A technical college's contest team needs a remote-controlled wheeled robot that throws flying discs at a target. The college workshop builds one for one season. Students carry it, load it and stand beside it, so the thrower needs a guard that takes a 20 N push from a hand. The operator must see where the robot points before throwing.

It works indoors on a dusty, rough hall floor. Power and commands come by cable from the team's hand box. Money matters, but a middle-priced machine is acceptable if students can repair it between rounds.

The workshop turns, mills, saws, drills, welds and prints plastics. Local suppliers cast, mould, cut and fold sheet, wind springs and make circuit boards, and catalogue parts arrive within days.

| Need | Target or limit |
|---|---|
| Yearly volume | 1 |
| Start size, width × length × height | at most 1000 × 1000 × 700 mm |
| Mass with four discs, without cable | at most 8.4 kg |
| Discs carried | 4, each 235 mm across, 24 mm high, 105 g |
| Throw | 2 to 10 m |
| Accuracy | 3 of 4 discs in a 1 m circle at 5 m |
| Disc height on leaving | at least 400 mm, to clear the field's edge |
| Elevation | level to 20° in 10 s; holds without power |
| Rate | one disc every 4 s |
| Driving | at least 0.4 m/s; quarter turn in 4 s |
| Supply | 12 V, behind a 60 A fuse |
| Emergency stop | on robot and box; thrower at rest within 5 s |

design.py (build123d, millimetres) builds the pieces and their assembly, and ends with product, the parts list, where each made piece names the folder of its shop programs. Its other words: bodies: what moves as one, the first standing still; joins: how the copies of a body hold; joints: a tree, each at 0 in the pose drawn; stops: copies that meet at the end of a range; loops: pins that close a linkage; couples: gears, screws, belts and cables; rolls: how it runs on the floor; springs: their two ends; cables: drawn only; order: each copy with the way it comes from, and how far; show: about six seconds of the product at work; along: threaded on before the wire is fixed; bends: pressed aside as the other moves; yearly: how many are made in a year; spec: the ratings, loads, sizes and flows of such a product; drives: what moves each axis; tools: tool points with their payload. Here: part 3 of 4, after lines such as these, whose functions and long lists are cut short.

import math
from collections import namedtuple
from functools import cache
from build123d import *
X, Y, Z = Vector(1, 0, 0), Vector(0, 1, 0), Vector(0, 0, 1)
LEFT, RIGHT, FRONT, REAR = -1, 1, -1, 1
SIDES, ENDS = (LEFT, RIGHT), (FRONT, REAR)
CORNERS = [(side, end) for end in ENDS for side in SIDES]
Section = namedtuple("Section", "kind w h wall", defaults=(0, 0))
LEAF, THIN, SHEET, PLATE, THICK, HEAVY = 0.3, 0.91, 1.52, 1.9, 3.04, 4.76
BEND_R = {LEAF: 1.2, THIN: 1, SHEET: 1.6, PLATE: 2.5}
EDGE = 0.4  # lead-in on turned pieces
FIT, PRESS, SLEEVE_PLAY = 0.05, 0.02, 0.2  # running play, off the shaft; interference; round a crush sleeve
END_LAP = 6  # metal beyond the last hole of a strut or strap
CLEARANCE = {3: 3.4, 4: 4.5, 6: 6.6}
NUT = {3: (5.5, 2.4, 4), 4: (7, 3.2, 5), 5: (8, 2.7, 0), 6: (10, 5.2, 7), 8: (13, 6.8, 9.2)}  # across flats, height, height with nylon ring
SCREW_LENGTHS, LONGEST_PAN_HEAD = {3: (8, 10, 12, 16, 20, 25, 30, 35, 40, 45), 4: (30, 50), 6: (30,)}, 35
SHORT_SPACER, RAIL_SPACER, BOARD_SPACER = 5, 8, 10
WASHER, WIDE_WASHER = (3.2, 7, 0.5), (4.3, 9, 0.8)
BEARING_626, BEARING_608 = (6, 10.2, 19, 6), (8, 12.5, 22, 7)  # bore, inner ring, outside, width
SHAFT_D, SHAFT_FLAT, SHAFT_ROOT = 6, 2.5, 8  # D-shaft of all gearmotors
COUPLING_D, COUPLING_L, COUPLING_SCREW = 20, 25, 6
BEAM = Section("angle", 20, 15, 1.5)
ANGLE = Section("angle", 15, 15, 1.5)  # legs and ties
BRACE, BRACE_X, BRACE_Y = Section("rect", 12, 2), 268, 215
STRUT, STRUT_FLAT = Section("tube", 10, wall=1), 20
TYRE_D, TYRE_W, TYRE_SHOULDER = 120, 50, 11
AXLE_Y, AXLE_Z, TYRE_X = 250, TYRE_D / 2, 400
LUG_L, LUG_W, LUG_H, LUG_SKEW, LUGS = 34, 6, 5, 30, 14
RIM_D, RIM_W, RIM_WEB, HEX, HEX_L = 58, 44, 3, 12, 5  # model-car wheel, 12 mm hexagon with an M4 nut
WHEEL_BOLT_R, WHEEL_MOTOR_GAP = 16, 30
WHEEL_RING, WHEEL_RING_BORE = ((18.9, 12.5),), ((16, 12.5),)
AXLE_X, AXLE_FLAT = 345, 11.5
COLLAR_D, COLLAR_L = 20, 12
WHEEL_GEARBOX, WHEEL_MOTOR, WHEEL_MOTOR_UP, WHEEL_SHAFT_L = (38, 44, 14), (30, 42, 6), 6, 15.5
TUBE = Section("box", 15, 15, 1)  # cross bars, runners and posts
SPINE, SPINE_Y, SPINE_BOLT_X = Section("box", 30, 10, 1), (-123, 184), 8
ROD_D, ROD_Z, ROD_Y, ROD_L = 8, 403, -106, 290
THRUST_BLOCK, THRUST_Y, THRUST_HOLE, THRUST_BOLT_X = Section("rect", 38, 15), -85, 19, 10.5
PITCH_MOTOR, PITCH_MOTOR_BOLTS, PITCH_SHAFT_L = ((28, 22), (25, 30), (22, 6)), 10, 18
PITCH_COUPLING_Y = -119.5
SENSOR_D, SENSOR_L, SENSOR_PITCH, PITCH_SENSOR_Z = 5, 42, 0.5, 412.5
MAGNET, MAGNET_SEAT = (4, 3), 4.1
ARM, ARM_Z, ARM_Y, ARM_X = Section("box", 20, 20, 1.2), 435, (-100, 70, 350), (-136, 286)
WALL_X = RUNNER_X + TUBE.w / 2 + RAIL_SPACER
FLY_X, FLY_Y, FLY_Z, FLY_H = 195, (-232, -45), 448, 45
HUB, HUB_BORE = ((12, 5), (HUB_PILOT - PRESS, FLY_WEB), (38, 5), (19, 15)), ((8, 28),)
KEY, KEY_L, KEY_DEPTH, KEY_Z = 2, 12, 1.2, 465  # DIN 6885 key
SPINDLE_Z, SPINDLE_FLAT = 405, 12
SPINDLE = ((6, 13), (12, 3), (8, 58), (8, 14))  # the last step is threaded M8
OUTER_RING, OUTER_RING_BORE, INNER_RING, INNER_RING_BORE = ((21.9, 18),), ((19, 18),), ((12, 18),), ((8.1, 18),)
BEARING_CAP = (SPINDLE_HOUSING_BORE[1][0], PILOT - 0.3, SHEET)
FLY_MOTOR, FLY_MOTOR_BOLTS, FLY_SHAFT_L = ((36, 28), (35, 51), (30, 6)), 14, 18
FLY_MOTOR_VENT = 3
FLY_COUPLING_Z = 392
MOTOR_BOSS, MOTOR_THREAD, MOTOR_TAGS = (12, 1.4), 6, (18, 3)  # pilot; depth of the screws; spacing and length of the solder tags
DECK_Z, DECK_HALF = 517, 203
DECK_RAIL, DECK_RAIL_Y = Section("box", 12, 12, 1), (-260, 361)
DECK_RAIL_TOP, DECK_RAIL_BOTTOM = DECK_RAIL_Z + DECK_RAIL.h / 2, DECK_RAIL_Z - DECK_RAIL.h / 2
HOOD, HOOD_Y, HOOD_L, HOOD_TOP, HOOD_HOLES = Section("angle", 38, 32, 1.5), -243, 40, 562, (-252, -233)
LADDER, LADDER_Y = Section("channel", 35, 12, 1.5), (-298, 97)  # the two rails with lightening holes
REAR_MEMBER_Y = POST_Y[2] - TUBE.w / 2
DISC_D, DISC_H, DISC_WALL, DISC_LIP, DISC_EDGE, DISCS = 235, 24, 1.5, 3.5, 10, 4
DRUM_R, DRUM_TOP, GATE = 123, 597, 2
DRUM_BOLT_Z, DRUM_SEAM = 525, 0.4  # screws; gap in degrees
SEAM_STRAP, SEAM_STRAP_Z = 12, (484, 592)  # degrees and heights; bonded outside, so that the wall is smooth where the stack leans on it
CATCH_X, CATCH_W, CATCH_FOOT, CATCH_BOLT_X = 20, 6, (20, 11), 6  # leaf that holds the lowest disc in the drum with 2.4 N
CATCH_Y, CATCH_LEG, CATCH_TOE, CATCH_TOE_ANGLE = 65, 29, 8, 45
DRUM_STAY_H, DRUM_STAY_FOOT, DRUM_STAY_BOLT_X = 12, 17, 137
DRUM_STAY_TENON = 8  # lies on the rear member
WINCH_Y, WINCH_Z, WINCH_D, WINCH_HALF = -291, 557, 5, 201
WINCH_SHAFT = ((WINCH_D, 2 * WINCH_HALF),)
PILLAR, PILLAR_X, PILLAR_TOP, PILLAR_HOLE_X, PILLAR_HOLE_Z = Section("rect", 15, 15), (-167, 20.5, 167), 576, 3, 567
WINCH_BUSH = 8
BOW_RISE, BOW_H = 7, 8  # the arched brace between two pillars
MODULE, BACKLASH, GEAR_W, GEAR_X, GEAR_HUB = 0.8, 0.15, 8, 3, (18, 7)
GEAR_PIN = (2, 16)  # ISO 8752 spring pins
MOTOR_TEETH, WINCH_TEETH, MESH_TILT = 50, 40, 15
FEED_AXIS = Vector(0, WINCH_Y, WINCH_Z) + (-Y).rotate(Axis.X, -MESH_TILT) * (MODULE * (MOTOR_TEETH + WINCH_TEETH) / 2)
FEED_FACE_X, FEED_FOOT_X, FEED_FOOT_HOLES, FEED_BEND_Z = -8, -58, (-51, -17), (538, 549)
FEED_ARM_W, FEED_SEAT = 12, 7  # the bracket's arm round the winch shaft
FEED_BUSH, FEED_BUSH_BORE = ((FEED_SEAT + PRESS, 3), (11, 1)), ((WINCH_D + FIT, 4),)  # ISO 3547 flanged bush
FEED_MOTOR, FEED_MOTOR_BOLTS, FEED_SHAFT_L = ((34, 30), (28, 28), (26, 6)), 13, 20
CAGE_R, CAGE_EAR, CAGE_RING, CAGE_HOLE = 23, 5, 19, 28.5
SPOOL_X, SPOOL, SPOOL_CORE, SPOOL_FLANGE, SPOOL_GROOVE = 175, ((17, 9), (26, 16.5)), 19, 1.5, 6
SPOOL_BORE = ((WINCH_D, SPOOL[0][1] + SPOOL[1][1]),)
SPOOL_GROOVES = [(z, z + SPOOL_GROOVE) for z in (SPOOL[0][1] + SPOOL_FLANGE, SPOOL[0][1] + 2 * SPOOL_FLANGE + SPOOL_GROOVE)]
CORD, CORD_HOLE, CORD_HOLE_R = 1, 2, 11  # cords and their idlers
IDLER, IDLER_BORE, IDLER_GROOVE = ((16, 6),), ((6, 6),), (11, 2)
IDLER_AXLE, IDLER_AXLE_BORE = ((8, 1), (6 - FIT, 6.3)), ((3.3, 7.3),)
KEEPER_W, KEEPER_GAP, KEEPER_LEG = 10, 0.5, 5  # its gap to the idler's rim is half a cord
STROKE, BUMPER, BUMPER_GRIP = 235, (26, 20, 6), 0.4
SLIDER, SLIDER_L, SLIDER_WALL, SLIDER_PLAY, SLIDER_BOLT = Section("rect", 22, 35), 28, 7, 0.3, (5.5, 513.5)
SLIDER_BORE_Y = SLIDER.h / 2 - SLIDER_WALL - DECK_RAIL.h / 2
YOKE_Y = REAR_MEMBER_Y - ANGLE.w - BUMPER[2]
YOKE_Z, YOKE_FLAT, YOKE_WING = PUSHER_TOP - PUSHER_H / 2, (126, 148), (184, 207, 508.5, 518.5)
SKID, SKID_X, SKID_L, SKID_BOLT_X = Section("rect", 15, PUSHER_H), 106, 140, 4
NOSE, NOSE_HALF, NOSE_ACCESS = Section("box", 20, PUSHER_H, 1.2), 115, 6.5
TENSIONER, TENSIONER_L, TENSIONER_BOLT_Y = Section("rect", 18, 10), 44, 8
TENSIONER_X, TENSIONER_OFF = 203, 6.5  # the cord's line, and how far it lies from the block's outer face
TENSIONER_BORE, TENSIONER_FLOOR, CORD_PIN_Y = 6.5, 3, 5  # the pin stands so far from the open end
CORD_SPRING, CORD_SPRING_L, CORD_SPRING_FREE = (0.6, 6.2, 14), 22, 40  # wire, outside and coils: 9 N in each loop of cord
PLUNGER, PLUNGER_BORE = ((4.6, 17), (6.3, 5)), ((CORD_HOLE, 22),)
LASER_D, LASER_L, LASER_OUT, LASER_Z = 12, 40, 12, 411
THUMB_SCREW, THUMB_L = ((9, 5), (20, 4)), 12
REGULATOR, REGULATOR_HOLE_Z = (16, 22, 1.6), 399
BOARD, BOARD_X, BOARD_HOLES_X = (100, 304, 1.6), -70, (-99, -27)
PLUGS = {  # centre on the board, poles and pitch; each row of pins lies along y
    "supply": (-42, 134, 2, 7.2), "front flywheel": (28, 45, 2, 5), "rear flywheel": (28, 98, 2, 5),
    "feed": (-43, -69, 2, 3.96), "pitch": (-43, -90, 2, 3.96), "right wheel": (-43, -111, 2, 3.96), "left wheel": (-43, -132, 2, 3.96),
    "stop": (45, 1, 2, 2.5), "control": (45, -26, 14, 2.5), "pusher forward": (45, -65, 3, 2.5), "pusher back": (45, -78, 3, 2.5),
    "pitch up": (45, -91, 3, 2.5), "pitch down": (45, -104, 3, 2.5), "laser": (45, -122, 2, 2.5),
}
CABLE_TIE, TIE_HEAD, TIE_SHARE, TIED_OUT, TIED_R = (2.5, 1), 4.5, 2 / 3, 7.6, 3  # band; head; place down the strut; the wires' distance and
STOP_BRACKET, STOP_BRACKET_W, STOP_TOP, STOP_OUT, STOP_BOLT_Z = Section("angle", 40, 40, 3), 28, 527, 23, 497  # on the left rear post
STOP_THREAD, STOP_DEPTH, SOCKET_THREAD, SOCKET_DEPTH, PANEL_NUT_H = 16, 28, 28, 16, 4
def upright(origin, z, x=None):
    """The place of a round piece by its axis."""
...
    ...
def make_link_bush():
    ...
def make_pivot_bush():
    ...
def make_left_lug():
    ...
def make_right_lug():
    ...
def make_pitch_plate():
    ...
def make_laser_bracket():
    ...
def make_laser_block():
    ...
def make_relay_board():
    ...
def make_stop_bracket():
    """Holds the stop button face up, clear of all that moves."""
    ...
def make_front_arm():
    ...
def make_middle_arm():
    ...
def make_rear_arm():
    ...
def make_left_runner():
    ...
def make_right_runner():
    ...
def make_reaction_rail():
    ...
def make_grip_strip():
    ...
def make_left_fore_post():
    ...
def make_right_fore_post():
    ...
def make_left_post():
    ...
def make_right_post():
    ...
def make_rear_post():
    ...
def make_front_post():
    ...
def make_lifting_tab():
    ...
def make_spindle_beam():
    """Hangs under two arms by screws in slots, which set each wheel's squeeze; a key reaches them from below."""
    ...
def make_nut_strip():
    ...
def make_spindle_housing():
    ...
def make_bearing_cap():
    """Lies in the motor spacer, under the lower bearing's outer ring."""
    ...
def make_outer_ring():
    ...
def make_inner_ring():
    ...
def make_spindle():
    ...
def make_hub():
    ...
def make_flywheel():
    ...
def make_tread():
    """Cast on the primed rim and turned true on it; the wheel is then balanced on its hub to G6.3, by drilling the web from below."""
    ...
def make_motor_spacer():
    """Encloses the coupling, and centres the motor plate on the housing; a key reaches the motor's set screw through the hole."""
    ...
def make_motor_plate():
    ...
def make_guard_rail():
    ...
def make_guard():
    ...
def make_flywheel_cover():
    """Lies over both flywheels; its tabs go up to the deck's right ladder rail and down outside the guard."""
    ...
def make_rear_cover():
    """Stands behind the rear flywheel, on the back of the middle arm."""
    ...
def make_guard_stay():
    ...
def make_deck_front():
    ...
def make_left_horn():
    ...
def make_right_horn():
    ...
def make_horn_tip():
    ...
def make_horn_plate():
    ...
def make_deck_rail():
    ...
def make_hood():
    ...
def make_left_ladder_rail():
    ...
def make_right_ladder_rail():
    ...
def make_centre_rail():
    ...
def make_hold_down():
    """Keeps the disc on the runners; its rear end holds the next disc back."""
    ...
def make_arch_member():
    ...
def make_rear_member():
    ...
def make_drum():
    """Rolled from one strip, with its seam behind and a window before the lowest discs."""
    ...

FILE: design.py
def make_seam_strap():
    with BuildPart() as strap:
        with BuildSketch(Plane.YZ.rotated((0, 0, -SEAM_STRAP / 2))):
            with Locations((DRUM_R, 0)):
                Rectangle(THIN, extent(SEAM_STRAP_Z), align=Align.MIN)
        revolve(axis=Axis.Z, revolution_arc=SEAM_STRAP)
    return strap.part


def make_disc_catch():
    """Hangs from the arch member before the lowest disc; the pusher drives the disc under its toe."""
    with BuildPart() as catch:
        with BuildSketch():
            with Locations((0, -LEAF - BEND_R[LEAF])):
                RectangleRounded(*CATCH_FOOT, 2, align=(Align.CENTER, Align.MAX))
            Rectangle(CATCH_W, CATCH_FOOT[1], align=(Align.CENTER, Align.MAX))
        extrude(amount=LEAF)
        leg = bend(Plane.XY, (-CATCH_W / 2, 0), (CATCH_W / 2, 0), -90, LEAF)
        with BuildSketch(leg):
            Rectangle(CATCH_W, CATCH_LEG, align=Align.MIN)
        extrude(amount=LEAF)
        with BuildSketch(bend(leg, (0, CATCH_LEG), (CATCH_W, CATCH_LEG), -CATCH_TOE_ANGLE, LEAF)):
            Rectangle(CATCH_W, CATCH_TOE, align=Align.MIN)
        extrude(amount=LEAF)
        clear(CATCH_AT, CATCH_BOLTS)
    return catch.part


def make_drum_stay():
    at = DRUM_STAY_AT[0]
    long = REAR_MEMBER_Y - ANGLE.w - EDGE - at.position.Y
    with BuildPart() as stay:
        with BuildSketch():
            Rectangle(DRUM_STAY_H, long, align=(Align.CENTER, Align.MAX))
            Rectangle(2 * (DRUM_BOLT_Z - DECK_RAIL_BOTTOM), long + DRUM_STAY_TENON, align=(Align.CENTER, Align.MAX))
        extrude(amount=-SHEET)
        with BuildSketch(bend(Plane.XY.offset(-SHEET), (-DRUM_STAY_H / 2, 0), (DRUM_STAY_H / 2, 0), -90, SHEET)):
            Rectangle(DRUM_STAY_H, DRUM_STAY_FOOT, align=Align.MIN)
        extrude(amount=SHEET)
        clear(at, DRUM_STAY_BOLTS + DRUM_BOLTS)
    return stay.part


# ================================================================ feed winch and pusher
def make_pillar():
    at = PILLAR_AT[1]
    with BuildPart() as pillar:
        extrude(profile(PILLAR), PILLAR_TOP - at.position.Z)
        seat(at, (PILLAR_X[1] + PILLAR.w / 2, WINCH_Y, WINCH_Z), -X, WINCH_BUSH, PILLAR.w)
        tap(at, [PILLAR_SCREWS[1], BOW_SCREWS[1]])
        tap(at, [BUSH_SCREWS[1]], through=PILLAR_TOP - WINCH_Z)
    return pillar.part


def make_bow():
    half = extent(PILLAR_X[1:]) / 2 + BOW_H / 2
    with BuildPart() as bow:
        with BuildSketch():
            with BuildLine():
                Polyline((-half, BOW_H / 2), (-half, -BOW_H / 2), (half, -BOW_H / 2), (half, BOW_H / 2))
                ThreePointArc((half, BOW_H / 2), (0, BOW_H / 2 + BOW_RISE), (-half, BOW_H / 2))
            make_face()
        extrude(amount=SHEET)
        clear(BOW_AT, BOW_SCREWS)
    return bow.part


def make_winch_shaft():
    with BuildPart() as shaft:
        revolve(half_section(WINCH_SHAFT), Axis.Z)
        drill(WINCH_SHAFT_AT, GEAR_PIN_AT[0].position, way_of(GEAR_PIN_AT[0], Z), *GEAR_PIN)
    return shaft.part


def make_spool():
    """One groove winds the cord that draws the pusher forward, the other the one that draws it back; each is knotted behind a flange."""
    with BuildPart() as spool:
        revolve(half_section(SPOOL, SPOOL_BORE), Axis.Z)
        with BuildSketch(Plane.XZ):
            with Locations([(SPOOL_CORE / 2, z) for z, _ in SPOOL_GROOVES]):
                Rectangle(SPOOL[1][0], SPOOL_GROOVE, align=Align.MIN)
        revolve(axis=Axis.Z, mode=Mode.SUBTRACT)
        drill(Location(), (-CORD_HOLE_R, 0, 0), Z, CORD_HOLE, overall(SPOOL))
        set_screw_hole(SPOOL[0][1] / 2, 3, SPOOL[0][0] / 2)
    return spool.part


def gear_blank(teeth):
    return (GEAR_HUB, (MODULE * (teeth + 2), GEAR_W))


def make_gear(teeth, bore):
    with BuildPart() as gear:
        with BuildSketch(Plane.XY.offset(GEAR_HUB[1])):
            add(gear_outline(teeth))
            Circle(bore, mode=Mode.SUBTRACT)
        extrude(amount=GEAR_W)
        long = GEAR_HUB[1] + GEAR_W
        revolve(half_section(((GEAR_HUB[0], long),), ((bore, long),)), Axis.Z)
        drill(Location(), (-GEAR_HUB[0] / 2, 0, GEAR_HUB[1] / 2), X, GEAR_PIN[0], GEAR_HUB[0])
    return gear.part


def make_motor_gear():
    return make_gear(MOTOR_TEETH, SHAFT_D)


def make_winch_gear():
    return make_gear(WINCH_TEETH, WINCH_D)


def cage_outline():
    with BuildSketch(mode=Mode.PRIVATE) as shape:
        add(rounded(ring(CAGE_R, 3), CAGE_EAR))
        Circle(CAGE_RING)
    return shape.sketch


def make_feed_bracket():
    """Its foot stands behind the deck's front member; its face holds the gearmotor out in front, and its arm the winch shaft, so that the gears stay in mesh."""
    at, high = FEED_BRACKET_AT, extent(FEED_BEND_Z)
    left, low = FEED_FOOT_X - at.position.X, DECK_Z + BEAM.wall + 1 - FEED_BEND_Z[0]
    with BuildPart() as bracket:
        with BuildSketch():
            Polygon((left, low), (0, low), (0, high), (-END_LAP * 2, high), (left, 0), align=None)
        extrude(amount=PLATE)
        face = bend(Plane.XY, (0, high), (0, 0), 90, PLATE)
        axis, winch = (Vector(flat(at * face.location, centre)) for centre in (FEED_AXIS, FEED_BUSH_AT.position))
        with BuildSketch(face):
            with Locations((winch.X, 0)):
                Rectangle(high - winch.X, axis.Y, align=Align.MIN)
            SlotCenterPoint((axis + winch) / 2, winch, FEED_ARM_W)
            with Locations(winch):
                Circle(FEED_SEAT / 2, mode=Mode.SUBTRACT)
            with Locations(axis):
                add(cage_outline(), rotation=90)
                Circle(MOTOR_BOSS[0] / 2 + 2 * FIT, mode=Mode.SUBTRACT)
        extrude(amount=PLATE)
        clear(at, FEED_FOOT_BOLTS + FEED_MOTOR_SCREWS + CAGE_BOLTS)
    return bracket.part


def make_cage_plate():
    with BuildPart() as plate:
        with BuildSketch():
            add(cage_outline())
            Circle(CAGE_HOLE / 2, mode=Mode.SUBTRACT)
        extrude(amount=PLATE)
        clear(feed_at(CAGE_X - PLATE), CAGE_BOLTS)
    return plate.part


def make_idler():
    core, wide = IDLER_GROOVE
    with BuildPart() as idler:
        revolve(half_section(IDLER, IDLER_BORE), Axis.Z)
        with BuildSketch(Plane.XZ):
            with Locations((core / 2, overall(IDLER) / 2)):
                Rectangle(IDLER[0][0], wide, align=(Align.MIN, Align.CENTER))
        revolve(axis=Axis.Z, mode=Mode.SUBTRACT)
    return idler.part


def make_idler_axle():
    return make_turned(IDLER_AXLE, IDLER_AXLE_BORE)


def make_cord_keeper():
    """Reaches over a rear idler and down behind its groove."""
    root = IDLER[0][0] / 2 + KEEPER_GAP - BEND_R[THIN]
    with BuildPart() as keeper:
        with BuildSketch():
            Circle(KEEPER_W / 2)
            Rectangle(KEEPER_W, root, align=(Align.CENTER, Align.MIN))
        extrude(amount=THIN)
        with BuildSketch(bend(Plane.XY, (-KEEPER_W / 2, root), (KEEPER_W / 2, root), -90, THIN)):
            Rectangle(KEEPER_W, KEEPER_LEG, align=Align.MIN)
        extrude(amount=THIN)
        clear(KEEPER_AT[0], IDLER_BOLTS)
    return keeper.part


def make_tensioner():
    """The pull cord is tied to its pin; the return cord comes in through its floor, and is knotted before the sprung plunger."""
    at, front = TENSIONER_AT[1], YOKE_Y - TENSIONER_L
    with BuildPart() as block:
        extrude(profile(TENSIONER), TENSIONER_L)
        drill(at, (TENSIONER_X, front, CORD_Z), Y, TENSIONER_BORE, TENSIONER_L - TENSIONER_FLOOR)
        drill(at, (TENSIONER_X, YOKE_Y, CORD_Z), -Y, CORD_HOLE, TENSIONER_FLOOR)
        drill(at, CORD_PIN_AT[1].position, -X, GEAR_PIN[0], TENSIONER.w)
        clear(at, CORD_SCREWS)
    return block.part


def make_plunger():
    """Its stem lands on the tensioner's floor when the cord pulls with more than 12 N."""
    return make_turned(PLUNGER, PLUNGER_BORE)


def make_cord_spring():
    wire, outside, _ = CORD_SPRING
    with BuildPart() as spring:
        extrude(profile(Section("tube", outside, wall=wire)), CORD_SPRING_L)
    return spring.part


def make_slider():
    with BuildPart() as slider:
        extrude(profile(SLIDER), SLIDER_L / 2, both=True)
        with Locations((0, SLIDER_BORE_Y)):
            Box(DECK_RAIL.w + SLIDER_PLAY, DECK_RAIL.h + SLIDER_PLAY, SLIDER_L, mode=Mode.SUBTRACT)
        tap(SLIDER_AT[0], SLIDER_SCREWS[:2])
        tap(SLIDER_AT[0], CORD_SCREWS[:2], through=SLIDER_WALL)
    return slider.part


def make_bumper():
    with BuildPart() as bumper:
        with BuildSketch():
            RectangleRounded(*BUMPER[:2], 2)
            Rectangle(DECK_RAIL.w - BUMPER_GRIP, DECK_RAIL.h - BUMPER_GRIP, mode=Mode.SUBTRACT)
        extrude(amount=BUMPER[2])
    return bumper.part


def make_yoke():
    """Passes under the drum from slider to slider; its top edge and the skids carry the stack during a stroke."""
    inner, outer, low, high = YOKE_WING
    top, bottom = SKID.h / 2, -SKID.h / 2
    half = [(YOKE_FLAT[1], bottom), (outer, low - YOKE_Z), (outer, high - YOKE_Z), (inner, high - YOKE_Z), (YOKE_FLAT[0], top)]
    with BuildPart() as yoke:
        with BuildSketch():
            Polygon(*half, *[(-x, y) for x, y in half[::-1]], align=None)
            with Locations(flat(YOKE_AT, MAGNET_AT[2].position)):
                Circle(MAGNET_SEAT / 2, mode=Mode.SUBTRACT)
        extrude(amount=HEAVY)
        clear(YOKE_AT, SLIDER_SCREWS + SKID_SCREWS)
    return yoke.part


def make_skid():
    """Trails the yoke over a runner, under the rim of the next disc."""
    with BuildPart() as skid:
        extrude(profile(SKID), SKID_L / 2, both=True)
        tap(SKID_AT[0], SKID_SCREWS[:2])
    return skid.part


def make_nose():
    """Stiffens the yoke. At rest its face is 4 mm behind the drum's wall, so that the next disc drops in front of it."""
    with BuildPart() as nose:
        extrude(profile(NOSE), NOSE_HALF, both=True)
        clear(NOSE_AT, SKID_SCREWS)
        for b in SKID_SCREWS:
            drill(NOSE_AT, (b.at.X, YOKE_Y - NOSE.w, YOKE_Z), Y, NOSE_ACCESS, NOSE.wall)
    return nose.part


# ================================================================ bought parts
def pan_head(size, long):
    return size == 3 and long <= LONGEST_PAN_HEAD


@cache
def make_screw(size, long):
    """A pan head with a cross recess, or a socket cap."""
    head, high, key = (5.6, 2.4, 0) if pan_head(size, long) else {3: (5.5, 3, 2.5), 4: (7, 4, 3), 6: (10, 6, 5)}[size]
    with BuildPart() as part:
        Cylinder(head / 2, high, align=BASED)
        chamfer(part.edges().sort_by(Axis.Z)[-1], 0.3 if key else 1.1)
        with BuildSketch(Plane.XY.offset(high)):
            if key:
                RegularPolygon(key / 2, 6, major_radius=False)
            else:
                Rectangle(3, 0.7)
                Rectangle(0.7, 3)
        extrude(amount=-high * 0.55, mode=Mode.SUBTRACT)
        Cylinder(size / 2, long, align=(Align.CENTER, Align.CENTER, Align.MAX))
    return part.part


@cache
def make_button_screw(long):
    """ISO 7380, M3."""
    with BuildPart() as part:
        with BuildSketch(Plane.XZ):
            with BuildLine():
                Polyline((1.2, 1.65), (0, 1.65), (0, -long), (1.5, -long), (1.5, 0), (2.85, 0), (2.85, 0.3))
                RadiusArc((2.85, 0.3), (1.2, 1.65), -3)
            make_face()
        revolve(axis=Axis.Z)
        with BuildSketch(Plane.XY.offset(1.65)):
            RegularPolygon(1, 6, major_radius=False)
        extrude(amount=-1, mode=Mode.SUBTRACT)
    return part.part


@cache
def make_nut(size, locking=False):
    across, high, whole = NUT[size]
    with BuildPart() as nut:
        with BuildSketch():
            RegularPolygon(across / 2, 6, major_radius=False)
        extrude(amount=high)
        if locking:
            Cylinder(across * 0.47, whole, align=BASED)
        Cylinder(size / 2, 2 * across, mode=Mode.SUBTRACT)
    return nut.part


def make_set_screw(size, long):
    with BuildPart() as part:
        Cylinder(size / 2, long, align=(Align.CENTER, Align.CENTER, Align.MAX))
        with BuildSketch():
            RegularPolygon(size / 4, 6, major_radius=False)
        extrude(amount=-size / 2, mode=Mode.SUBTRACT)
    return part.part


def make_ring(bore, outside, high):
    with BuildPart() as part:
        Cylinder(outside / 2, high, align=BASED)
        Cylinder(bore / 2, high, align=BASED, mode=Mode.SUBTRACT)
    return part.part


def make_bearing(bore, inner, outside, wide):
    """Inner ring, and outer ring with its shields."""
    with BuildPart() as outer:
        add(make_ring(inner + 0.2, outside, wide))
        with Locations((0, 0, 0), (0, 0, wide)):
            Cylinder(outside / 2 - 2, 0.6, mode=Mode.SUBTRACT)
    return make_ring(bore, inner, wide), outer.part


def make_rod():
    with BuildPart() as rod:
        Cylinder(ROD_D / 2, ROD_L, align=(Align.CENTER, Align.CENTER, Align.MAX))
    return rod.part


def make_key():
    with BuildPart() as key:
        with BuildSketch():
            SlotOverall(KEY_L, KEY)
        extrude(amount=KEY)
    return key.part


def make_gearmotor(steps, bolt_radius, count, first=0):
    """Gearhead, motor and end cap behind the mounting face."""
    with BuildPart() as case:
        revolve(half_section(steps).mirror(Plane.XY), Axis.Z)
        Cylinder(MOTOR_BOSS[0] / 2, MOTOR_BOSS[1], align=BASED)
        with Locations((0, 0, -overall(steps))):
            Cylinder(5, 4)
            with GridLocations(0, MOTOR_TAGS[0], 1, 2):
                Box(3, 0.6, 2 * MOTOR_TAGS[1])
        Cylinder(SHAFT_D / 2 + FIT, 2 * SHAFT_ROOT, mode=Mode.SUBTRACT)
        with PolarLocations(bolt_radius, count, first):
            Cylinder(1.5, 2 * MOTOR_THREAD, mode=Mode.SUBTRACT)
    return case.part


def make_flywheel_motor():
    cap_d, cap_l = FLY_MOTOR[-1]
    with BuildPart() as case:
        add(make_gearmotor(FLY_MOTOR, FLY_MOTOR_BOLTS, 4))
        with Locations((0, 0, cap_l / 2 - overall(FLY_MOTOR))):
            with PolarLocations(cap_d / 2, 4):
                Cylinder(FLY_MOTOR_VENT / 2, 2 * FLY_MOTOR_VENT, rotation=(0, 90, 0), mode=Mode.SUBTRACT)
    return case.part


def make_wheel_motor():
    """A flat spur gearbox with its motor a little above the shaft."""
    wide, high, deep = WHEEL_GEARBOX
    d, long, cap = WHEEL_MOTOR
    with BuildPart() as case:
        with BuildSketch():
            with Locations((WHEEL_MOTOR_UP / 2, 0)):
                RectangleRounded(high, wide, 5)
        extrude(amount=-deep)
        add(make_turned(((d - 2, cap), (d, long))).moved(Pos(WHEEL_MOTOR_UP, 0, -deep - long - cap)))
        with Locations((WHEEL_MOTOR_UP, 0, -deep - long - cap)):
            Cylinder(5, 4)
            with GridLocations(0, MOTOR_TAGS[0], 1, 2):
                Box(3, 0.6, 2 * MOTOR_TAGS[1])
        Cylinder(SHAFT_D / 2 + FIT, 2 * SHAFT_ROOT, mode=Mode.SUBTRACT)
        with PolarLocations(WHEEL_BOLT_R, 3):
            Cylinder(1.5, 2 * MOTOR_THREAD, mode=Mode.SUBTRACT)
    return case.part


def make_motor_shaft(long):
    with BuildPart() as shaft:
        with Locations((0, 0, FIT - SHAFT_ROOT)):
            Cylinder(SHAFT_D / 2, long + SHAFT_ROOT - FIT, align=BASED)
        with Locations((SHAFT_FLAT, 0, 3)):
            Box(SHAFT_D, SHAFT_D, long, align=(Align.MIN, Align.CENTER, Align.MIN), mode=Mode.SUBTRACT)
    return shaft.part


def make_feed_shaft():
    """Drilled across together with its gear."""
    with BuildPart() as shaft:
        add(make_motor_shaft(FEED_SHAFT_L))
        drill(FEED_SHAFT_AT, GEAR_PIN_AT[1].position, way_of(GEAR_PIN_AT[1], Z), *GEAR_PIN)
    return shaft.part


def make_coupling(far_bore=SHAFT_D):
    """Two hubs and the elastic spider between them."""
    hub = (COUPLING_L - 5) / 2
    with BuildPart() as coupling:
        revolve(half_section(((COUPLING_D, hub), (COUPLING_D - 1, 5), (COUPLING_D, hub)), ((SHAFT_D, COUPLING_L / 2), (far_bore, COUPLING_L / 2))), Axis.Z)
        for z in (COUPLING_SCREW, COUPLING_L - COUPLING_SCREW):
            set_screw_hole(z, 4, COUPLING_D / 2)
    return coupling.part


def make_collar():
    with BuildPart() as collar:
        revolve(half_section(((COLLAR_D, COLLAR_L),), ((SHAFT_D, COLLAR_L),)), Axis.Z)
        set_screw_hole(COLLAR_L / 2, 4, COLLAR_D / 2)
    return collar.part


def make_tyre():
    """Model-car tyre with chevron lugs."""
    with BuildPart() as tyre:
        Cylinder(TYRE_D / 2 - LUG_H, TYRE_W + 2)
        for side in SIDES:
            with PolarLocations(TYRE_D / 2 - LUG_H, LUGS, side * 90 / LUGS):
                with Locations((0, 0, side * (TYRE_W / 4 + 3))):
                    Box(3 * LUG_H, LUG_W, LUG_L, rotation=(side * LUG_SKEW, 0, 0))
        with BuildSketch(Plane.XZ):
            with Locations((RIM_D / 2, 0)):
                Rectangle((TYRE_D - RIM_D) / 2, TYRE_W, align=(Align.MIN, Align.CENTER))
            fillet(vertices().group_by(Axis.X)[-1], TYRE_SHOULDER)
            chamfer(vertices().group_by(Axis.X)[0], (TYRE_W - RIM_W) / 2)
        revolve(axis=Axis.Z, mode=Mode.INTERSECT)
    return tyre.part


def make_rim():
    """Its own z = 0 is the mouth of the hexagon socket."""
    with BuildPart() as rim:
        with Locations((0, 0, TYRE_X - RIM_X - RIM_W / 2)):
            add(make_ring(RIM_D - 5, RIM_D, RIM_W))
        with Locations((0, 0, HEX_L)):
            add(make_ring(4.2, RIM_D - 2, RIM_WEB))
            with PolarLocations(18, 5):
                Cylinder(5.5, 2 * RIM_WEB, mode=Mode.SUBTRACT)
        with BuildSketch():
            Circle(9.5)
            RegularPolygon(HEX / 2 + FIT, 6, major_radius=False, mode=Mode.SUBTRACT)
        extrude(amount=HEX_L)
    return rim.part


def make_disc():
    with BuildPart() as disc:
        Cylinder(DISC_D / 2, DISC_H, align=BASED)
        fillet(disc.edges().sort_by(Axis.Z)[-1], DISC_EDGE)
        with BuildSketch(Plane.XZ):
            Rectangle(DISC_D / 2 - DISC_LIP, DISC_H - DISC_WALL, align=Align.MIN)
            fillet(vertices().group_by(Axis.X)[-1].sort_by(Axis.Y)[-1], DISC_EDGE - DISC_LIP)
        revolve(axis=Axis.Z, mode=Mode.SUBTRACT)
    return disc.part


def make_magnet():
    with BuildPart() as magnet:
        Cylinder(MAGNET[0] / 2, MAGNET[1], align=BASED)
    return magnet.part


def make_sensor():
    with BuildPart() as sensor:
        Cylinder(SENSOR_D / 2, SENSOR_L, align=BASED)
    return sensor.part


def make_laser():
    with BuildPart() as laser:
        revolve(half_section(((LASER_D, LASER_L),)), Axis.Z)
        Cylinder(2.5, 6, mode=Mode.SUBTRACT)
    return laser.part


def make_thumb_screw():
    with BuildPart() as part:
        revolve(half_section(THUMB_SCREW), Axis.Z)
        with Locations((0, 0, overall(THUMB_SCREW))):
            with PolarLocations(THUMB_SCREW[1][0] / 2, 24):
                Cylinder(0.6, 2 * THUMB_SCREW[1][1], mode=Mode.SUBTRACT)
        Cylinder(2, THUMB_L, align=(Align.CENTER, Align.CENTER, Align.MAX))
    return part.part


def make_regulator():
    wide, high, thick = REGULATOR
    with BuildPart() as module:
        with Locations((0, 4 - high / 2)):
            Box(wide, high, thick, align=BASED)
            with Locations((0, -3, thick)):
                Box(6.5, 5, 1.8, align=BASED)
        Cylinder(CLEARANCE[3] / 2, thick, align=BASED, mode=Mode.SUBTRACT)
    return module.part


def make_cable_tie():
    """Drawn tight round a strut and the pair of wires on it."""
    (wide, thick), half = CABLE_TIE, STRUT.w / 2
    with BuildSketch(mode=Mode.PRIVATE) as inside:
        Polygon((-half, -half), (half, -half), (half, half), (TIED_R, TIED_OUT + TIED_R), (-TIED_R, TIED_OUT + TIED_R), (-half, half), align=None)
    with BuildPart() as tie:
        extrude(offset(inside.sketch, thick, mode=Mode.PRIVATE), wide / 2, both=True)
        with Locations((0, TIED_OUT + TIED_R)):
            Box(TIE_HEAD, TIE_HEAD, TIE_HEAD, align=(Align.CENTER, Align.MIN, Align.CENTER))
        extrude(inside.sketch, wide, both=True, mode=Mode.SUBTRACT)
    return tie.part


def make_panel_part(thread, front, behind):
    """A threaded barrel behind the panel's face, and steps before it."""
    with BuildPart() as part:
        revolve(half_section(front), Axis.Z)
        Cylinder(thread / 2, behind, align=(Align.CENTER, Align.CENTER, Align.MAX))
    return part.part


def make_stop_button():
    return make_panel_part(STOP_THREAD, ((20, 6), (12, 6), (30, 8)), STOP_DEPTH)


def make_socket():
    with BuildPart() as socket:
        add(make_panel_part(SOCKET_THREAD, ((SOCKET_THREAD + 6, 2), (SOCKET_THREAD + 1, 10)), SOCKET_DEPTH))
        with Locations((0, 0, 3)):
            Cylinder(12.5, 10, align=BASED, mode=Mode.SUBTRACT)
            with Locations((12.5, 0)):
                Box(2, 2, 9, align=BASED)
            with PolarLocations(9.5, PLUGS["control"][2]):
                Cylinder(0.5, 7, align=BASED)
            with PolarLocations(4, 2):
                Cylinder(2, 7, align=BASED)
    return socket.part


def make_panel_nut(thread):
    with BuildPart() as nut:
        with BuildSketch():
            RegularPolygon(thread / 2 + 1.5 + thread // 20 / 2, 6, major_radius=False)
            Circle(thread / 2, mode=Mode.SUBTRACT)
        extrude(amount=PANEL_NUT_H)
    return nut.part


# ================================================================ assembly
def screws(size, long, button=False):
    piece = make_button_screw(long) if button else make_screw(size, long)
    return [upright(b.at, -b.way) * piece for b in BOLTS if (b.size, b.length, b.button) == (size, long, button)]


def nuts(size):
    return [upright(b.at + b.way * b.grip, b.way) * make_nut(size, True) for b in BOLTS if b.nut and b.size == size]


def sleeves(tube, size, piece):
    return [upright(s.at, s.way) * piece for s in SLEEVES if (s.size, s.long) == (size, round(tube.h - tube.wall, 1))]


def set_screw_at(at, z, tip, long):
    """In the hole along a hub's own x, with its tip on the shaft."""
    return at * upright((tip + long, 0, z), X)


def copies(places, piece):
    return [at * piece for at in (places.values() if isinstance(places, dict) else places)]


WHEEL_AT = lambda x, turn=0: [hub_at(s, e, x, turn) for s, e in CORNERS]
FLY_AT = lambda z, turn=0: [fly_at(y, z, turn) for y in FLY_Y]
WHEEL_BEARING_AT = [at * Pos(Z=z) for at in WHEEL_AT(HOUSING_X) for z in (BEARING_626[3] + overall(WHEEL_RING), 0)]
SPINDLE_BEARING_AT = [at * Pos(Z=z) for at in FLY_AT(SPIGOT_Z) for z in (BEARING_608[3] + overall(OUTER_RING), 0)]
WHEEL_COUPLING_AT = WHEEL_AT(AXLE_RING_X - COUPLING_L, WHEEL_SET_TURN)[:2]
COLLAR_AT = WHEEL_AT(AXLE_RING_X - COLLAR_L, WHEEL_SET_TURN)[2:]
FLY_COUPLING_AT = FLY_AT(FLY_COUPLING_Z, -90)
PITCH_COUPLING_AT = rod_at(PITCH_COUPLING_Y)
FAR_HUB = COUPLING_L - COUPLING_SCREW
M4_SET_AT = [
    *(set_screw_at(at, z, SHAFT_FLAT, 6) for at in WHEEL_COUPLING_AT + FLY_COUPLING_AT for z in (FAR_HUB, COUPLING_SCREW)),
    set_screw_at(PITCH_COUPLING_AT, FAR_HUB, ROD_D / 2, 6),
    set_screw_at(PITCH_COUPLING_AT, COUPLING_SCREW, SHAFT_FLAT, 6),
    *(set_screw_at(at, COLLAR_L / 2, SHAFT_FLAT, 6) for at in COLLAR_AT),
]
M3_SET_AT = [set_screw_at(at, SPOOL[0][1] / 2, WINCH_D / 2, 6) for at in SPOOL_AT]
SHORT_SPACER_AT = on_bolts(BRACE_BOLTS[::2], BRACE.h) + on_bolts(DECK_RAIL_BOLTS, DECK_RAIL.h)
RAIL_SPACER_AT = [upright((-WALL_X, b.at.Y, b.at.Z), X) for b in WALL_BOLTS] + on_bolts(IDLER_BOLTS, IDLER_STACK - RAIL_SPACER)
BOARD_SPACER_AT = on_bolts(BOARD_BOLTS, BOARD[2]) + on_bolts(JOCKEY_BOLTS, HOOD.wall)
TYRE_AT = [upright((s * TYRE_X, e * AXLE_Y, AXLE_Z), X, -Z) for s, e in CORNERS]
LONG_SPACER_AT = on_bolts(WHEEL_MOTOR_SCREWS, HOUSING_GRIP) + on_bolts(CAGE_BOLTS, PLATE)

if __name__ == "__main__":
    inner_626, outer_626 = make_bearing(*BEARING_626)
    inner_608, outer_608 = make_bearing(*BEARING_608)
    disc, collar, coupling = make_disc(), make_collar(), make_coupling()
    spring_pin = make_ring(GEAR_PIN[0] - 0.8, *GEAR_PIN)
    assembly = Compound(children=[
        FRONT_BEAM_AT * make_front_beam(),  # Front beam
        REAR_BEAM_AT * make_rear_beam(),  # Rear beam
        LEG_AT[LEFT, FRONT] * make_plain_leg(),  # Plain leg
        *copies([LEG_AT[RIGHT, FRONT], LEG_AT[LEFT, REAR]], make_pierced_leg()),  # Pierced leg
        LEG_AT[RIGHT, REAR] * make_right_rear_leg(),  # Right rear leg
        *copies(GUSSET_AT, make_leg_gusset()),  # Leg gusset
        *copies([WHEEL_PLATE_AT[LEFT, FRONT], WHEEL_PLATE_AT[RIGHT, REAR]], make_wheel_plate()),  # Wheel plate
        *copies([WHEEL_PLATE_AT[LEFT, REAR], WHEEL_PLATE_AT[RIGHT, FRONT]], make_mirrored_wheel_plate()),  # Mirrored wheel plate
        SIDE_TIE_AT[LEFT] * make_left_tie(),  # Left tie

        SIDE_TIE_AT[RIGHT] * make_right_tie(),  # Right tie
        END_TIE_AT[FRONT] * make_front_tie(),  # Front tie
        END_TIE_AT[REAR] * make_rear_tie(),  # Rear tie
        *copies(BRACE_AT, make_corner_brace()),  # Corner brace
        *copies(KNEE_AT, make_knee_strap()),  # Knee strap
        SIDE_RAIL_AT[LEFT] * make_left_side_rail(),  # Left side rail
        SIDE_RAIL_AT[RIGHT] * make_right_side_rail(),  # Right side rail
        STRUT_AT[LEFT] * make_short_strut(),  # Short strut
        STRUT_AT[RIGHT] * make_long_strut(),  # Long strut
        *copies(DIAGONAL_AT, make_diagonal()),  # Diagonal
        *copies(STAY_AT, make_rear_stay()),  # Rear stay
        *copies(WHEEL_AT(HOUSING_X), make_wheel_housing()),  # Wheel housing
        *copies(WHEEL_BEARING_AT, inner_626),  # Wheel bearing inner
        *copies(WHEEL_BEARING_AT, outer_626),  # Wheel bearing outer
        *copies(WHEEL_AT(HOUSING_X + BEARING_626[3]), make_wheel_ring()),  # Wheel ring
        *copies(WHEEL_AT(AXLE_X, WHEEL_SET_TURN), make_axle()),  # Axle
        *copies(WHEEL_AT(AXLE_RING_X), make_axle_ring()),  # Axle ring
        *copies(WHEEL_AT(RIM_X), make_rim()),  # Rim
        *copies(TYRE_AT, make_tyre()),  # Tyre
        *copies(WHEEL_AT(RIM_X + HEX_L + RIM_WEB), make_nut(4, True)),  # Wheel nut
        *copies(WHEEL_COUPLING_AT, coupling),  # Wheel coupling
        *copies(COLLAR_AT, collar),  # Axle collar
        *copies(WHEEL_AT(WHEEL_MOTOR_X)[:2], make_wheel_motor()),  # Wheel motor
        *copies(WHEEL_AT(WHEEL_MOTOR_X, WHEEL_SET_TURN)[:2], make_motor_shaft(WHEEL_SHAFT_L)),  # Wheel motor shaft
        BAR_AT[0] * make_front_bar(),  # Front bar
        BAR_AT[1] * make_middle_bar(),  # Middle bar
        BAR_AT[2] * make_rear_bar(),  # Rear bar
        BAR_AT[3] * make_board_bar(),  # Board bar
        SPINE_AT * make_spine(),  # Spine
        *copies(END_BLOCK_AT, make_end_block()),  # End block
        NUT_SLIDE_AT * make_nut_slide(),  # Nut slide
        JOURNAL_AT * make_journal(),  # Journal
        THRUST_BLOCK_AT * make_thrust_block(),  # Thrust block
        RETAINER_AT * make_retainer(),  # Retainer
        rod_at(THRUST_Y) * inner_608,  # Thrust bearing inner
        rod_at(THRUST_Y) * outer_608,  # Thrust bearing outer
        rod_at(ROD_Y + ROD_L) * make_rod(),  # Lead screw
        *copies([rod_at(THRUST_Y + BEARING_608[3]), upright((0, THRUST_Y, ROD_Z), -Y)], make_nut(8, True)),  # Thrust nut
        PITCH_COUPLING_AT * make_coupling(ROD_D),  # Pitch coupling
        PITCH_PLATE_AT * make_pitch_plate(),  # Pitch plate
        PITCH_MOTOR_AT * make_gearmotor(PITCH_MOTOR, PITCH_MOTOR_BOLTS, 2, 90),  # Pitch motor
        PITCH_MOTOR_AT * make_motor_shaft(PITCH_SHAFT_L),  # Pitch motor shaft
        NUT_BLOCK_AT * make_nut_block(),  # Nut block
        LIFT_BLOCK_AT * make_lift_block(),  # Lift block
        *copies(LINK_AT, make_lift_link()),  # Lift link
        *copies(on_bolts(LINK_TIE_BOLTS, HEAVY), make_link_spacer()),  # Link spacer
        *copies(LINK_BUSH_AT, make_link_bush()),  # Link bush
        LUG_AT[LEFT] * make_left_lug(),  # Left lug
        LUG_AT[RIGHT] * make_right_lug(),  # Right lug
        *copies(PIVOT_BUSH_AT, make_pivot_bush()),  # Pivot bush
        *copies(SENSOR_AT, make_sensor()),  # Limit sensor
        *copies(SENSOR_NUT_AT, make_nut(5)),  # Sensor nut
        *copies(MAGNET_AT, make_magnet()),  # Magnet
        BOARD_AT * make_relay_board(),  # Relay board
        STOP_BRACKET_AT * make_stop_bracket(),  # Stop bracket
        STOP_AT * make_stop_button(),  # Stop button
        STOP_AT * Pos(Z=-STOP_BRACKET.wall - PANEL_NUT_H) * make_panel_nut(STOP_THREAD),  # Stop button nut
        SOCKET_AT * make_socket(),  # Tether socket
        SOCKET_AT * Pos(Z=-PLATE - PANEL_NUT_H) * make_panel_nut(SOCKET_THREAD),  # Socket nut
        *copies(CABLE_TIE_AT, make_cable_tie()),  # Cable tie
        LASER_BRACKET_AT * make_laser_bracket(),  # Laser bracket
        LASER_BLOCK_AT * make_laser_block(),  # Laser block
        LASER_AT * make_laser(),  # Laser
        THUMB_AT * make_thumb_screw(),  # Thumb screw
        REGULATOR_AT * make_regulator(),  # Laser regulator
        ARM_AT[0] * make_front_arm(),  # Front arm
        ARM_AT[1] * make_middle_arm(),  # Middle arm
        ARM_AT[2] * make_rear_arm(),  # Rear arm
        RUNNER_AT[LEFT] * make_left_runner(),  # Left runner
        RUNNER_AT[RIGHT] * make_right_runner(),  # Right runner
        WALL_AT * make_reaction_rail(),  # Reaction rail
        GRIP_AT * make_grip_strip(),  # Grip strip
        POST_AT[LEFT, 0] * make_left_fore_post(),  # Left fore post
        POST_AT[RIGHT, 0] * make_right_fore_post(),  # Right fore post
        POST_AT[LEFT, 1] * make_left_post(),  # Left post
        POST_AT[RIGHT, 1] * make_right_post(),  # Right post
        *copies([POST_AT[s, 2] for s in SIDES], make_rear_post()),  # Rear post
        FRONT_POST_AT * make_front_post(),  # Front post
        TAB_AT * make_lifting_tab(),  # Lifting tab
        SPINDLE_BEAM_AT * make_spindle_beam(),  # Spindle beam
        *copies(NUT_STRIP_AT, make_nut_strip()),  # Nut strip
        *copies(on_bolts(NIP_SCREWS, 0), make_ring(*WIDE_WASHER)),  # Wide washer
        *copies(FLY_AT(SPIGOT_Z), make_spindle_housing()),  # Spindle housing
        *copies(FLY_AT(SPIGOT_Z - BEARING_CAP[2]), make_bearing_cap()),  # Bearing cap
        *copies(SPINDLE_BEARING_AT, inner_608),  # Spindle bearing inner
        *copies(SPINDLE_BEARING_AT, outer_608),  # Spindle bearing outer
        *copies(FLY_AT(SPIGOT_Z + BEARING_608[3]), make_outer_ring()),  # Outer ring
        *copies(FLY_AT(SPIGOT_Z + BEARING_608[3]), make_inner_ring()),  # Inner ring
        *copies(FLY_AT(SPINDLE_Z, -90), make_spindle()),  # Spindle
        *copies([upright((FLY_X, y - SPINDLE[2][0] / 2 + KEY_DEPTH, KEY_Z), -Y, Z) for y in FLY_Y], make_key()),  # Key
        *copies(FLY_AT(HUB_Z, -90), make_hub()),  # Hub
        *copies(FLY_AT(FLY_Z), make_flywheel()),  # Flywheel
        *copies(FLY_AT(FLY_Z), make_tread()),  # Tread
        *copies(FLY_AT(HUB_Z + overall(HUB)), make_nut(8, True)),  # Flywheel nut
        *copies(FLY_COUPLING_AT, coupling),  # Spindle coupling
        *copies(FLY_AT(MOTOR_SPACER_Z, -90), make_motor_spacer()),  # Motor spacer
        *copies(FLY_AT(FLY_PLATE_Z), make_motor_plate()),  # Motor plate
        *copies(FLY_AT(FLY_PLATE_Z), make_flywheel_motor()),  # Flywheel motor
        *copies(FLY_AT(FLY_PLATE_Z, -90), make_motor_shaft(FLY_SHAFT_L)),  # Flywheel motor shaft
        GUARD_RAIL_AT * make_guard_rail(),  # Guard rail
        GUARD_AT * make_guard(),  # Guard
        GUARD_STAY_AT * make_guard_stay(),  # Guard stay
        FLY_COVER_AT * make_flywheel_cover(),  # Flywheel cover
        REAR_COVER_AT * make_rear_cover(),  # Rear cover
        *copies(on_bolts(GUARD_STAY_BOLTS, LADDER.wall), make_stay_spacer()),  # Stay spacer
        DECK_FRONT_AT * make_deck_front(),  # Deck front
        HORN_AT[LEFT] * make_left_horn(),  # Left horn
        HORN_AT[RIGHT] * make_right_horn(),  # Right horn
        *copies(TIP_AT_SIDE, make_horn_tip()),  # Horn tip
        *copies(HORN_PLATE_AT, make_horn_plate()),  # Horn plate
        *copies(DECK_RAIL_AT, make_deck_rail()),  # Deck rail
        HOOD_AT * make_hood(),  # Hood
        LADDER_AT[LEFT] * make_left_ladder_rail(),  # Left ladder rail
        LADDER_AT[RIGHT] * make_right_ladder_rail(),  # Right ladder rail
        CENTRE_RAIL_AT * make_centre_rail(),  # Centre rail
        HOLD_DOWN_AT * make_hold_down(),  # Hold-down
        ARCH_AT * make_arch_member(),  # Arch member
        REAR_MEMBER_AT * make_rear_member(),  # Rear member
        DRUM_AT * make_drum(),  # Drum
        SEAM_STRAP_AT * make_seam_strap(),  # Seam strap
        *copies(DRUM_STAY_AT, make_drum_stay()),  # Drum stay
        CATCH_AT * make_disc_catch(),  # Disc catch
        *copies(PILLAR_AT, make_pillar()),  # Pillar
        *copies([upright((x - PILLAR.w / 2, WINCH_Y, WINCH_Z), X) for x in PILLAR_X], make_ring(WINCH_D + FIT, WINCH_BUSH, PILLAR.w)),  # Winch bush
        BOW_AT * make_bow(),  # Bow
        WINCH_SHAFT_AT * make_winch_shaft(),  # Winch shaft
        *copies(SPOOL_AT, make_spool()),  # Spool
        WINCH_GEAR_AT * make_winch_gear(),  # Winch gear
        *copies(GEAR_PIN_AT, spring_pin),  # Gear pin
        MOTOR_GEAR_AT * make_motor_gear(),  # Motor gear
        FEED_BRACKET_AT * make_feed_bracket(),  # Feed bracket
        FEED_BUSH_AT * make_turned(FEED_BUSH, FEED_BUSH_BORE),  # Bracket bush
        feed_at(CAGE_X - PLATE) * make_cage_plate(),  # Cage plate
        feed_at(FEED_FACE_X) * make_gearmotor(FEED_MOTOR, FEED_MOTOR_BOLTS, 2, 90),  # Feed motor
        FEED_SHAFT_AT * make_feed_shaft(),  # Feed motor shaft
        *copies(IDLER_AXLE_AT, make_idler_axle()),  # Idler axle
        *copies(IDLER_AT, make_idler()),  # Idler
        *copies(KEEPER_AT, make_cord_keeper()),  # Cord keeper
        WASHER_AT * make_ring(*WASHER),  # Washer
        *copies(SLIDER_AT, make_slider()),  # Slider
        *copies(TENSIONER_AT, make_tensioner()),  # Tensioner
        *copies(CORD_SPRING_AT, make_cord_spring()),  # Cord spring
        *copies(PLUNGER_AT, make_plunger()),  # Plunger
        *copies(CORD_PIN_AT, spring_pin),  # Cord pin
        *copies(BUMPER_AT, make_bumper()),  # Bumper
        YOKE_AT * make_yoke(),  # Yoke
        *copies(SKID_AT, make_skid()),  # Skid
        NOSE_AT * make_nose(),  # Nose
        *copies(DISC_AT, disc),  # Disc
        *copies(SHORT_SPACER_AT, make_short_spacer()),  # Short spacer
        *copies(RAIL_SPACER_AT, make_rail_spacer()),  # Rail spacer
        *copies(BOARD_SPACER_AT, make_board_spacer()),  # Board spacer
        *copies(LONG_SPACER_AT, make_long_spacer()),  # Long spacer
        *sleeves(SPINE, 3, make_short_sleeve()),  # Short sleeve
        *sleeves(DECK_RAIL, 3, make_rail_sleeve()),  # Rail sleeve
        *sleeves(TUBE, 3, make_tube_sleeve()),  # Tube sleeve
        *sleeves(ARM, 3, make_arm_sleeve()),  # Arm sleeve
        *sleeves(ARM, 4, make_wide_arm_sleeve()),  # Wide arm sleeve
        *sleeves(TUBE, 6, make_pivot_sleeve()),  # Pivot sleeve
        *copies(M3_SET_AT, make_set_screw(3, 6)),  # Set screw M3
        *copies(M4_SET_AT, make_set_screw(4, 6)),  # Set screw M4
        *screws(3, 6),  # Screw M3x6
        *screws(3, 8),  # Screw M3x8
        *screws(3, 10),  # Screw M3x10
        *screws(3, 12),  # Screw M3x12
        *screws(3, 16),  # Screw M3x16
        *screws(3, 20),  # Screw M3x20
        *screws(3, 25),  # Screw M3x25
        *screws(3, 30),  # Screw M3x30
        *screws(3, 35),  # Screw M3x35
        *screws(3, 40),  # Screw M3x40
        *screws(3, 45),  # Screw M3x45
        *screws(4, 12),  # Screw M4x12
        *screws(4, 30),  # Screw M4x30
        *screws(4, 50),  # Screw M4x50
        *screws(6, 30),  # Screw M6x30
        *screws(3, 8, button=True),  # Button screw M3x8
        *nuts(3),  # Nut M3
        *nuts(4),  # Nut M4
        *nuts(6),  # Nut M6
    ])


# ================================================================ product
def named(piece, *numbers):
    return [f"{piece}-{n}" for n in numbers or (1,)]


def screw_kind(b):
    return f"{'Button screw' if b.button else 'Screw'} M{b.size}x{b.length}"


def screw_of(b):
    return f"{screw_kind(b)}-{[other for other in BOLTS if screw_kind(other) == screw_kind(b)].index(b) + 1}"


def nut_of(b):
    return f"Nut M{b.size}-{[other for other in BOLTS if other.nut and other.size == b.size].index(b) + 1}"


def sleeve_of(sleeve):
    kinds = {(SPINE, 3): "Short", (DECK_RAIL, 3): "Rail", (TUBE, 3): "Tube", (ARM, 3): "Arm", (ARM, 4): "Wide arm", (TUBE, 6): "Pivot"}
    kind = next(name for (tube, size), name in kinds.items() if (size, round(tube.h - tube.wall, 1)) == sleeve[2:])
    return f"{kind} sleeve-{[other for other in SLEEVES if other[2:] == sleeve[2:]].index(sleeve) + 1}"


DIAGONALS, DECK_RAILS = named("Diagonal", 1, 2), named("Deck rail", 1, 2)
BARS = ["Front bar-1", "Middle bar-1", "Rear bar-1", "Board bar-1"]
ARMS, RUNNERS = ["Front arm-1", "Middle arm-1", "Rear arm-1"], ["Left runner-1", "Right runner-1"]
POSTS = ["Left fore post-1", "Right fore post-1", "Left post-1", "Right post-1", *named("Rear post", 1, 2)]
TUBES = dict(zip(
    [*DIAGONALS, *BARS, *ARMS, *RUNNERS, *POSTS, *DECK_RAILS, "Spine-1", "Front post-1", "Centre rail-1"],
    [*DIAGONAL_AT.values(), *BAR_AT, *ARM_AT, *RUNNER_AT.values(), *POST_AT.values(), *DECK_RAIL_AT, SPINE_AT, FRONT_POST_AT, CENTRE_RAIL_AT],
))
SLEEVE_TUBES = [min(TUBES, key=lambda name: math.hypot(*flat(TUBES[name], s.at + s.way * s.long / 2))) for s in SLEEVES]


def hardware(bolts):
    return [screw_of(b) for b in bolts] + [nut_of(b) for b in bolts if b.nut]


def put(names, way=Z, travel=40):
    return {"put": [names] if isinstance(names, str) else names, "from": way, "travel": travel}


def nut_step(b, travel, inward, down):
    """Along the screw; where that way ends under something, then toward the middle of the robot or down."""
    step, then = put(nut_of(b), b.way, travel or math.ceil(b.length - b.grip) + 1), X * math.copysign(inward, -b.at.X) - Z * down
    return {"put": step["put"], "path": [b.way * step["travel"], then]} if inward or down else step


def fasten(bolts, travel=0, inward=0, down=0):
    """Steps for the screws, then their nuts, one direction at a time."""
    steps, left = [], list(bolts)
    while left:
        way = left[0].way
        some, left = [b for b in left if b.way == way], [b for b in left if b.way != way]
        steps.append(put([screw_of(b) for b in some], -way, max(b.length for b in some) + 2))
        steps += [nut_step(b, travel, inward, down) for b in some if b.nut]
    return steps


def set_screw(size, n, travel=10):
    return put(f"Set screw M{size}-{n}", way_of({3: M3_SET_AT, 4: M4_SET_AT}[size][n - 1], Z), travel)


def each_side(pieces, way=X, travel=40):
    """The left one comes from the left, the right one from the right."""
    return [put(names, side * way, travel) for side, names in zip(SIDES, pieces)]


def aside(name, steps, way=Z, travel=40):
    return [{"group": name, "steps": steps}, put("@" + name, way, travel)]


def lined(tube):
    """A tube, and the crush sleeves that are bonded into it."""
    return [put(tube), *(put(sleeve_of(s), -s.way, math.ceil(s.long) + 10) for s, name in zip(SLEEVES, SLEEVE_TUBES) if name == tube)]


def put_lined(tubes, way=Z, travel=40):
    return [step for tube in tubes for step in aside(f"lined {tube.lower()}", lined(tube), way, travel)]


def bearing(name, n):
    return [f"{name} bearing inner-{n}", f"{name} bearing outer-{n}"]


TYRES = named("Tyre", 1, 2, 3, 4)


def wheel_steps(n, side, end):
    out, k = side * X, 3 * (n - 1)
    steps = aside(f"wheel hub {n}", [
        put(f"Wheel housing-{n}"), put(bearing("Wheel", 2 * n - 1), -out), put(f"Wheel ring-{n}", -out), put(bearing("Wheel", 2 * n), -out),
        put(f"Axle-{n}", out, 50),
    ], out)
    if end == FRONT:
        steps += [put(f"Axle ring-{n}", -out), put(f"Wheel coupling-{n}", -out), set_screw(4, 2 * n - 1), put(named("Long spacer", k + 1, k + 2, k + 3), -out),
                  put([f"Wheel motor-{n}", f"Wheel motor shaft-{n}"], -out), *fasten(WHEEL_MOTOR_SCREWS[k:k + 3]), set_screw(4, 2 * n)]
    else:
        steps += [*fasten(HOUSING_BOLTS[k - 6:k - 3]), put(f"Axle ring-{n}", -out), put(f"Axle collar-{n - 2}", -out), set_screw(4, 8 + n)]
    return steps + aside(f"wheel {n}", [put(f"Rim-{n}"), put(TYRES[n - 1], out, 60)], out) + [put(f"Wheel nut-{n}", out, 30)]


def spindle_steps(n):
    k = 4 * (n - 1)
    return [
        *aside(f"spindle {n}", [
            put(f"Spindle housing-{n}"), put(bearing("Spindle", 2 * n - 1), -Z), put(f"Outer ring-{n}", -Z), put(f"Inner ring-{n}", -Z),
            put(bearing("Spindle", 2 * n), -Z), put(f"Spindle-{n}", -Z, 80), put(f"Key-{n}", -Y, 10),
            put(f"Bearing cap-{n}", -Z), put(f"Spindle coupling-{n}", -Z), set_screw(4, 3 + 2 * n),
        ]),
        *aside(f"flywheel motor {n}", [
            put(f"Motor plate-{n}"), put([f"Flywheel motor-{n}", f"Flywheel motor shaft-{n}"], -Z), *fasten(FLY_MOTOR_SCREWS[n - 1]), put(f"Motor spacer-{n}"),
        ], -Z),
        *fasten(SPINDLE_BOLTS[k:k + 4]), set_screw(4, 4 + 2 * n, 30),
    ]


def flywheel_steps(n):
    steps = [put(f"Flywheel-{n}"), {"put": [f"Tread-{n}"], "in_place": "poured"}, put(f"Hub-{n}"), *fasten(HUB_SCREWS[n - 1])]
    return aside(f"flywheel {n}", steps, Z, 60) + [put(f"Flywheel nut-{n}", Z, 20)]


def deck_rail_steps(n, side):
    tensioner = [put(f"Tensioner-{n}"), put(f"Cord spring-{n}", -Y, 50), put(f"Plunger-{n}", -Y, 50), put(f"Cord pin-{n}", side * X, 20)]
    return aside(f"deck rail {n}", [
        *lined(f"Deck rail-{n}"), put(f"Bumper-{n}", Y, 305), put(f"Slider-{n}", Y, 60), put(f"Bumper-{n + 2}", Y),
        *aside(f"tensioner {n}", tensioner), *fasten(CORD_SCREWS[2 * n - 2:2 * n]),
    ])


WINCH_GEAR_WAY = Y.rotate(Axis.X, MESH_TILT)

TRUSS_STEPS = [
    put(["Left tie-1", "Right tie-1"]),
    *each_side([["Wheel plate-1", "Mirrored wheel plate-1"], ["Wheel plate-2", "Mirrored wheel plate-2"]], X, 60), *fasten(SIDE_TIE_BOLTS, 40),
    *each_side(["Front tie-1", "Rear tie-1"], Y), *fasten(END_TIE_BOLTS),
    put(named("Short spacer", 1, 2), -Z, 10), put(named("Corner brace", 1, 2), -Z, 10), *fasten(BRACE_BOLTS[::2]), *fasten(BRACE_BOLTS[1::2], inward=60),
    put(["Plain leg-1", "Pierced leg-1"], Y), put(["Pierced leg-2", "Right rear leg-1"], -Y),
    *each_side([named("Leg gusset", 1, 2), named("Leg gusset", 3, 4)], Y), *fasten(LEG_BOLTS, 40),
    *each_side(named("Knee strap", 1, 2), -X, 60), *fasten(KNEE_BOLTS, 40),
    put("Left side rail-1", outward(LEFT)), put("Right side rail-1", outward(RIGHT)), *fasten(RAIL_BOLTS, 40),
    put(["Front beam-1", "Rear beam-1"]), put(["Left lug-1", "Right lug-1"], Y), *fasten(BEAM_BOLTS, 40),
    put("Rear stay-1", -outward(LEFT), 10), put("Rear stay-2", -outward(RIGHT), 10), *fasten(STAY_BOLTS),
    put("Short strut-1", outward(LEFT)), put("Long strut-1", outward(RIGHT)), *fasten(STRUT_BOLTS),
    *put_lined(DIAGONALS[:1], outward(LEFT)), *put_lined(DIAGONALS[1:], outward(RIGHT)), *fasten(DIAGONAL_BOLTS),
    *(step for n, corner in enumerate(CORNERS, 1) for step in wheel_steps(n, *corner)),
    *put_lined(BARS, -Z), *fasten(BAR_BOLTS), *put_lined(["Spine-1"]), *fasten(SPINE_BOLTS), put("Nut slide-1"),
    *aside("lead screw", [
        put("Lead screw-1"), put("Nut block-1", Y, 50), put("Magnet-1", -Y, 10), put("Magnet-2", Y, 10),
        put("Journal-1", Y), put("End block-2", Y), put("End block-1", -Y, 170), put("Thrust nut-1", -Y, 50),
        *aside("thrust block", [put("Thrust block-1"), put(bearing("Thrust", 1), -Y), put("Retainer-1", -Y), *fasten(RETAINER_SCREWS)], -Y),
        put("Thrust nut-2", -Y),
        put("Pitch coupling-1", -Y), set_screw(4, 9), put("Limit sensor-1", -Y, 15), put("Limit sensor-2", Y, 15),
        put("Sensor nut-5", -Y), put("Sensor nut-6", Y),
    ]),
    *fasten(END_BLOCK_SCREWS + THRUST_SCREWS),
    *aside("pitch motor", [put("Pitch plate-1"), put(["Pitch motor-1", "Pitch motor shaft-1"], -Y), *fasten(PITCH_MOTOR_SCREWS)], -Y),
    *fasten(PITCH_PLATE_BOLTS), set_screw(4, 10),
    put(named("Board spacer", *range(1, 9))), put("Relay board-1"), *fasten(BOARD_BOLTS),
    put("Tether socket-1", outward(LEFT)), put("Socket nut-1", -outward(LEFT), 20), {"put": named("Cable tie", 1, 2), "in_place": "tied"},
    *aside("laser", [
        put("Laser block-1"), put("Laser bracket-1", -Y), *fasten(LASER_SCREWS), put("Laser regulator-1", -Y), *fasten(REGULATOR_SCREWS),
        put("Laser-1", -Y), put("Thumb screw-1", X, 20),
    ], -Y),
    *fasten(LASER_BOLTS),
]
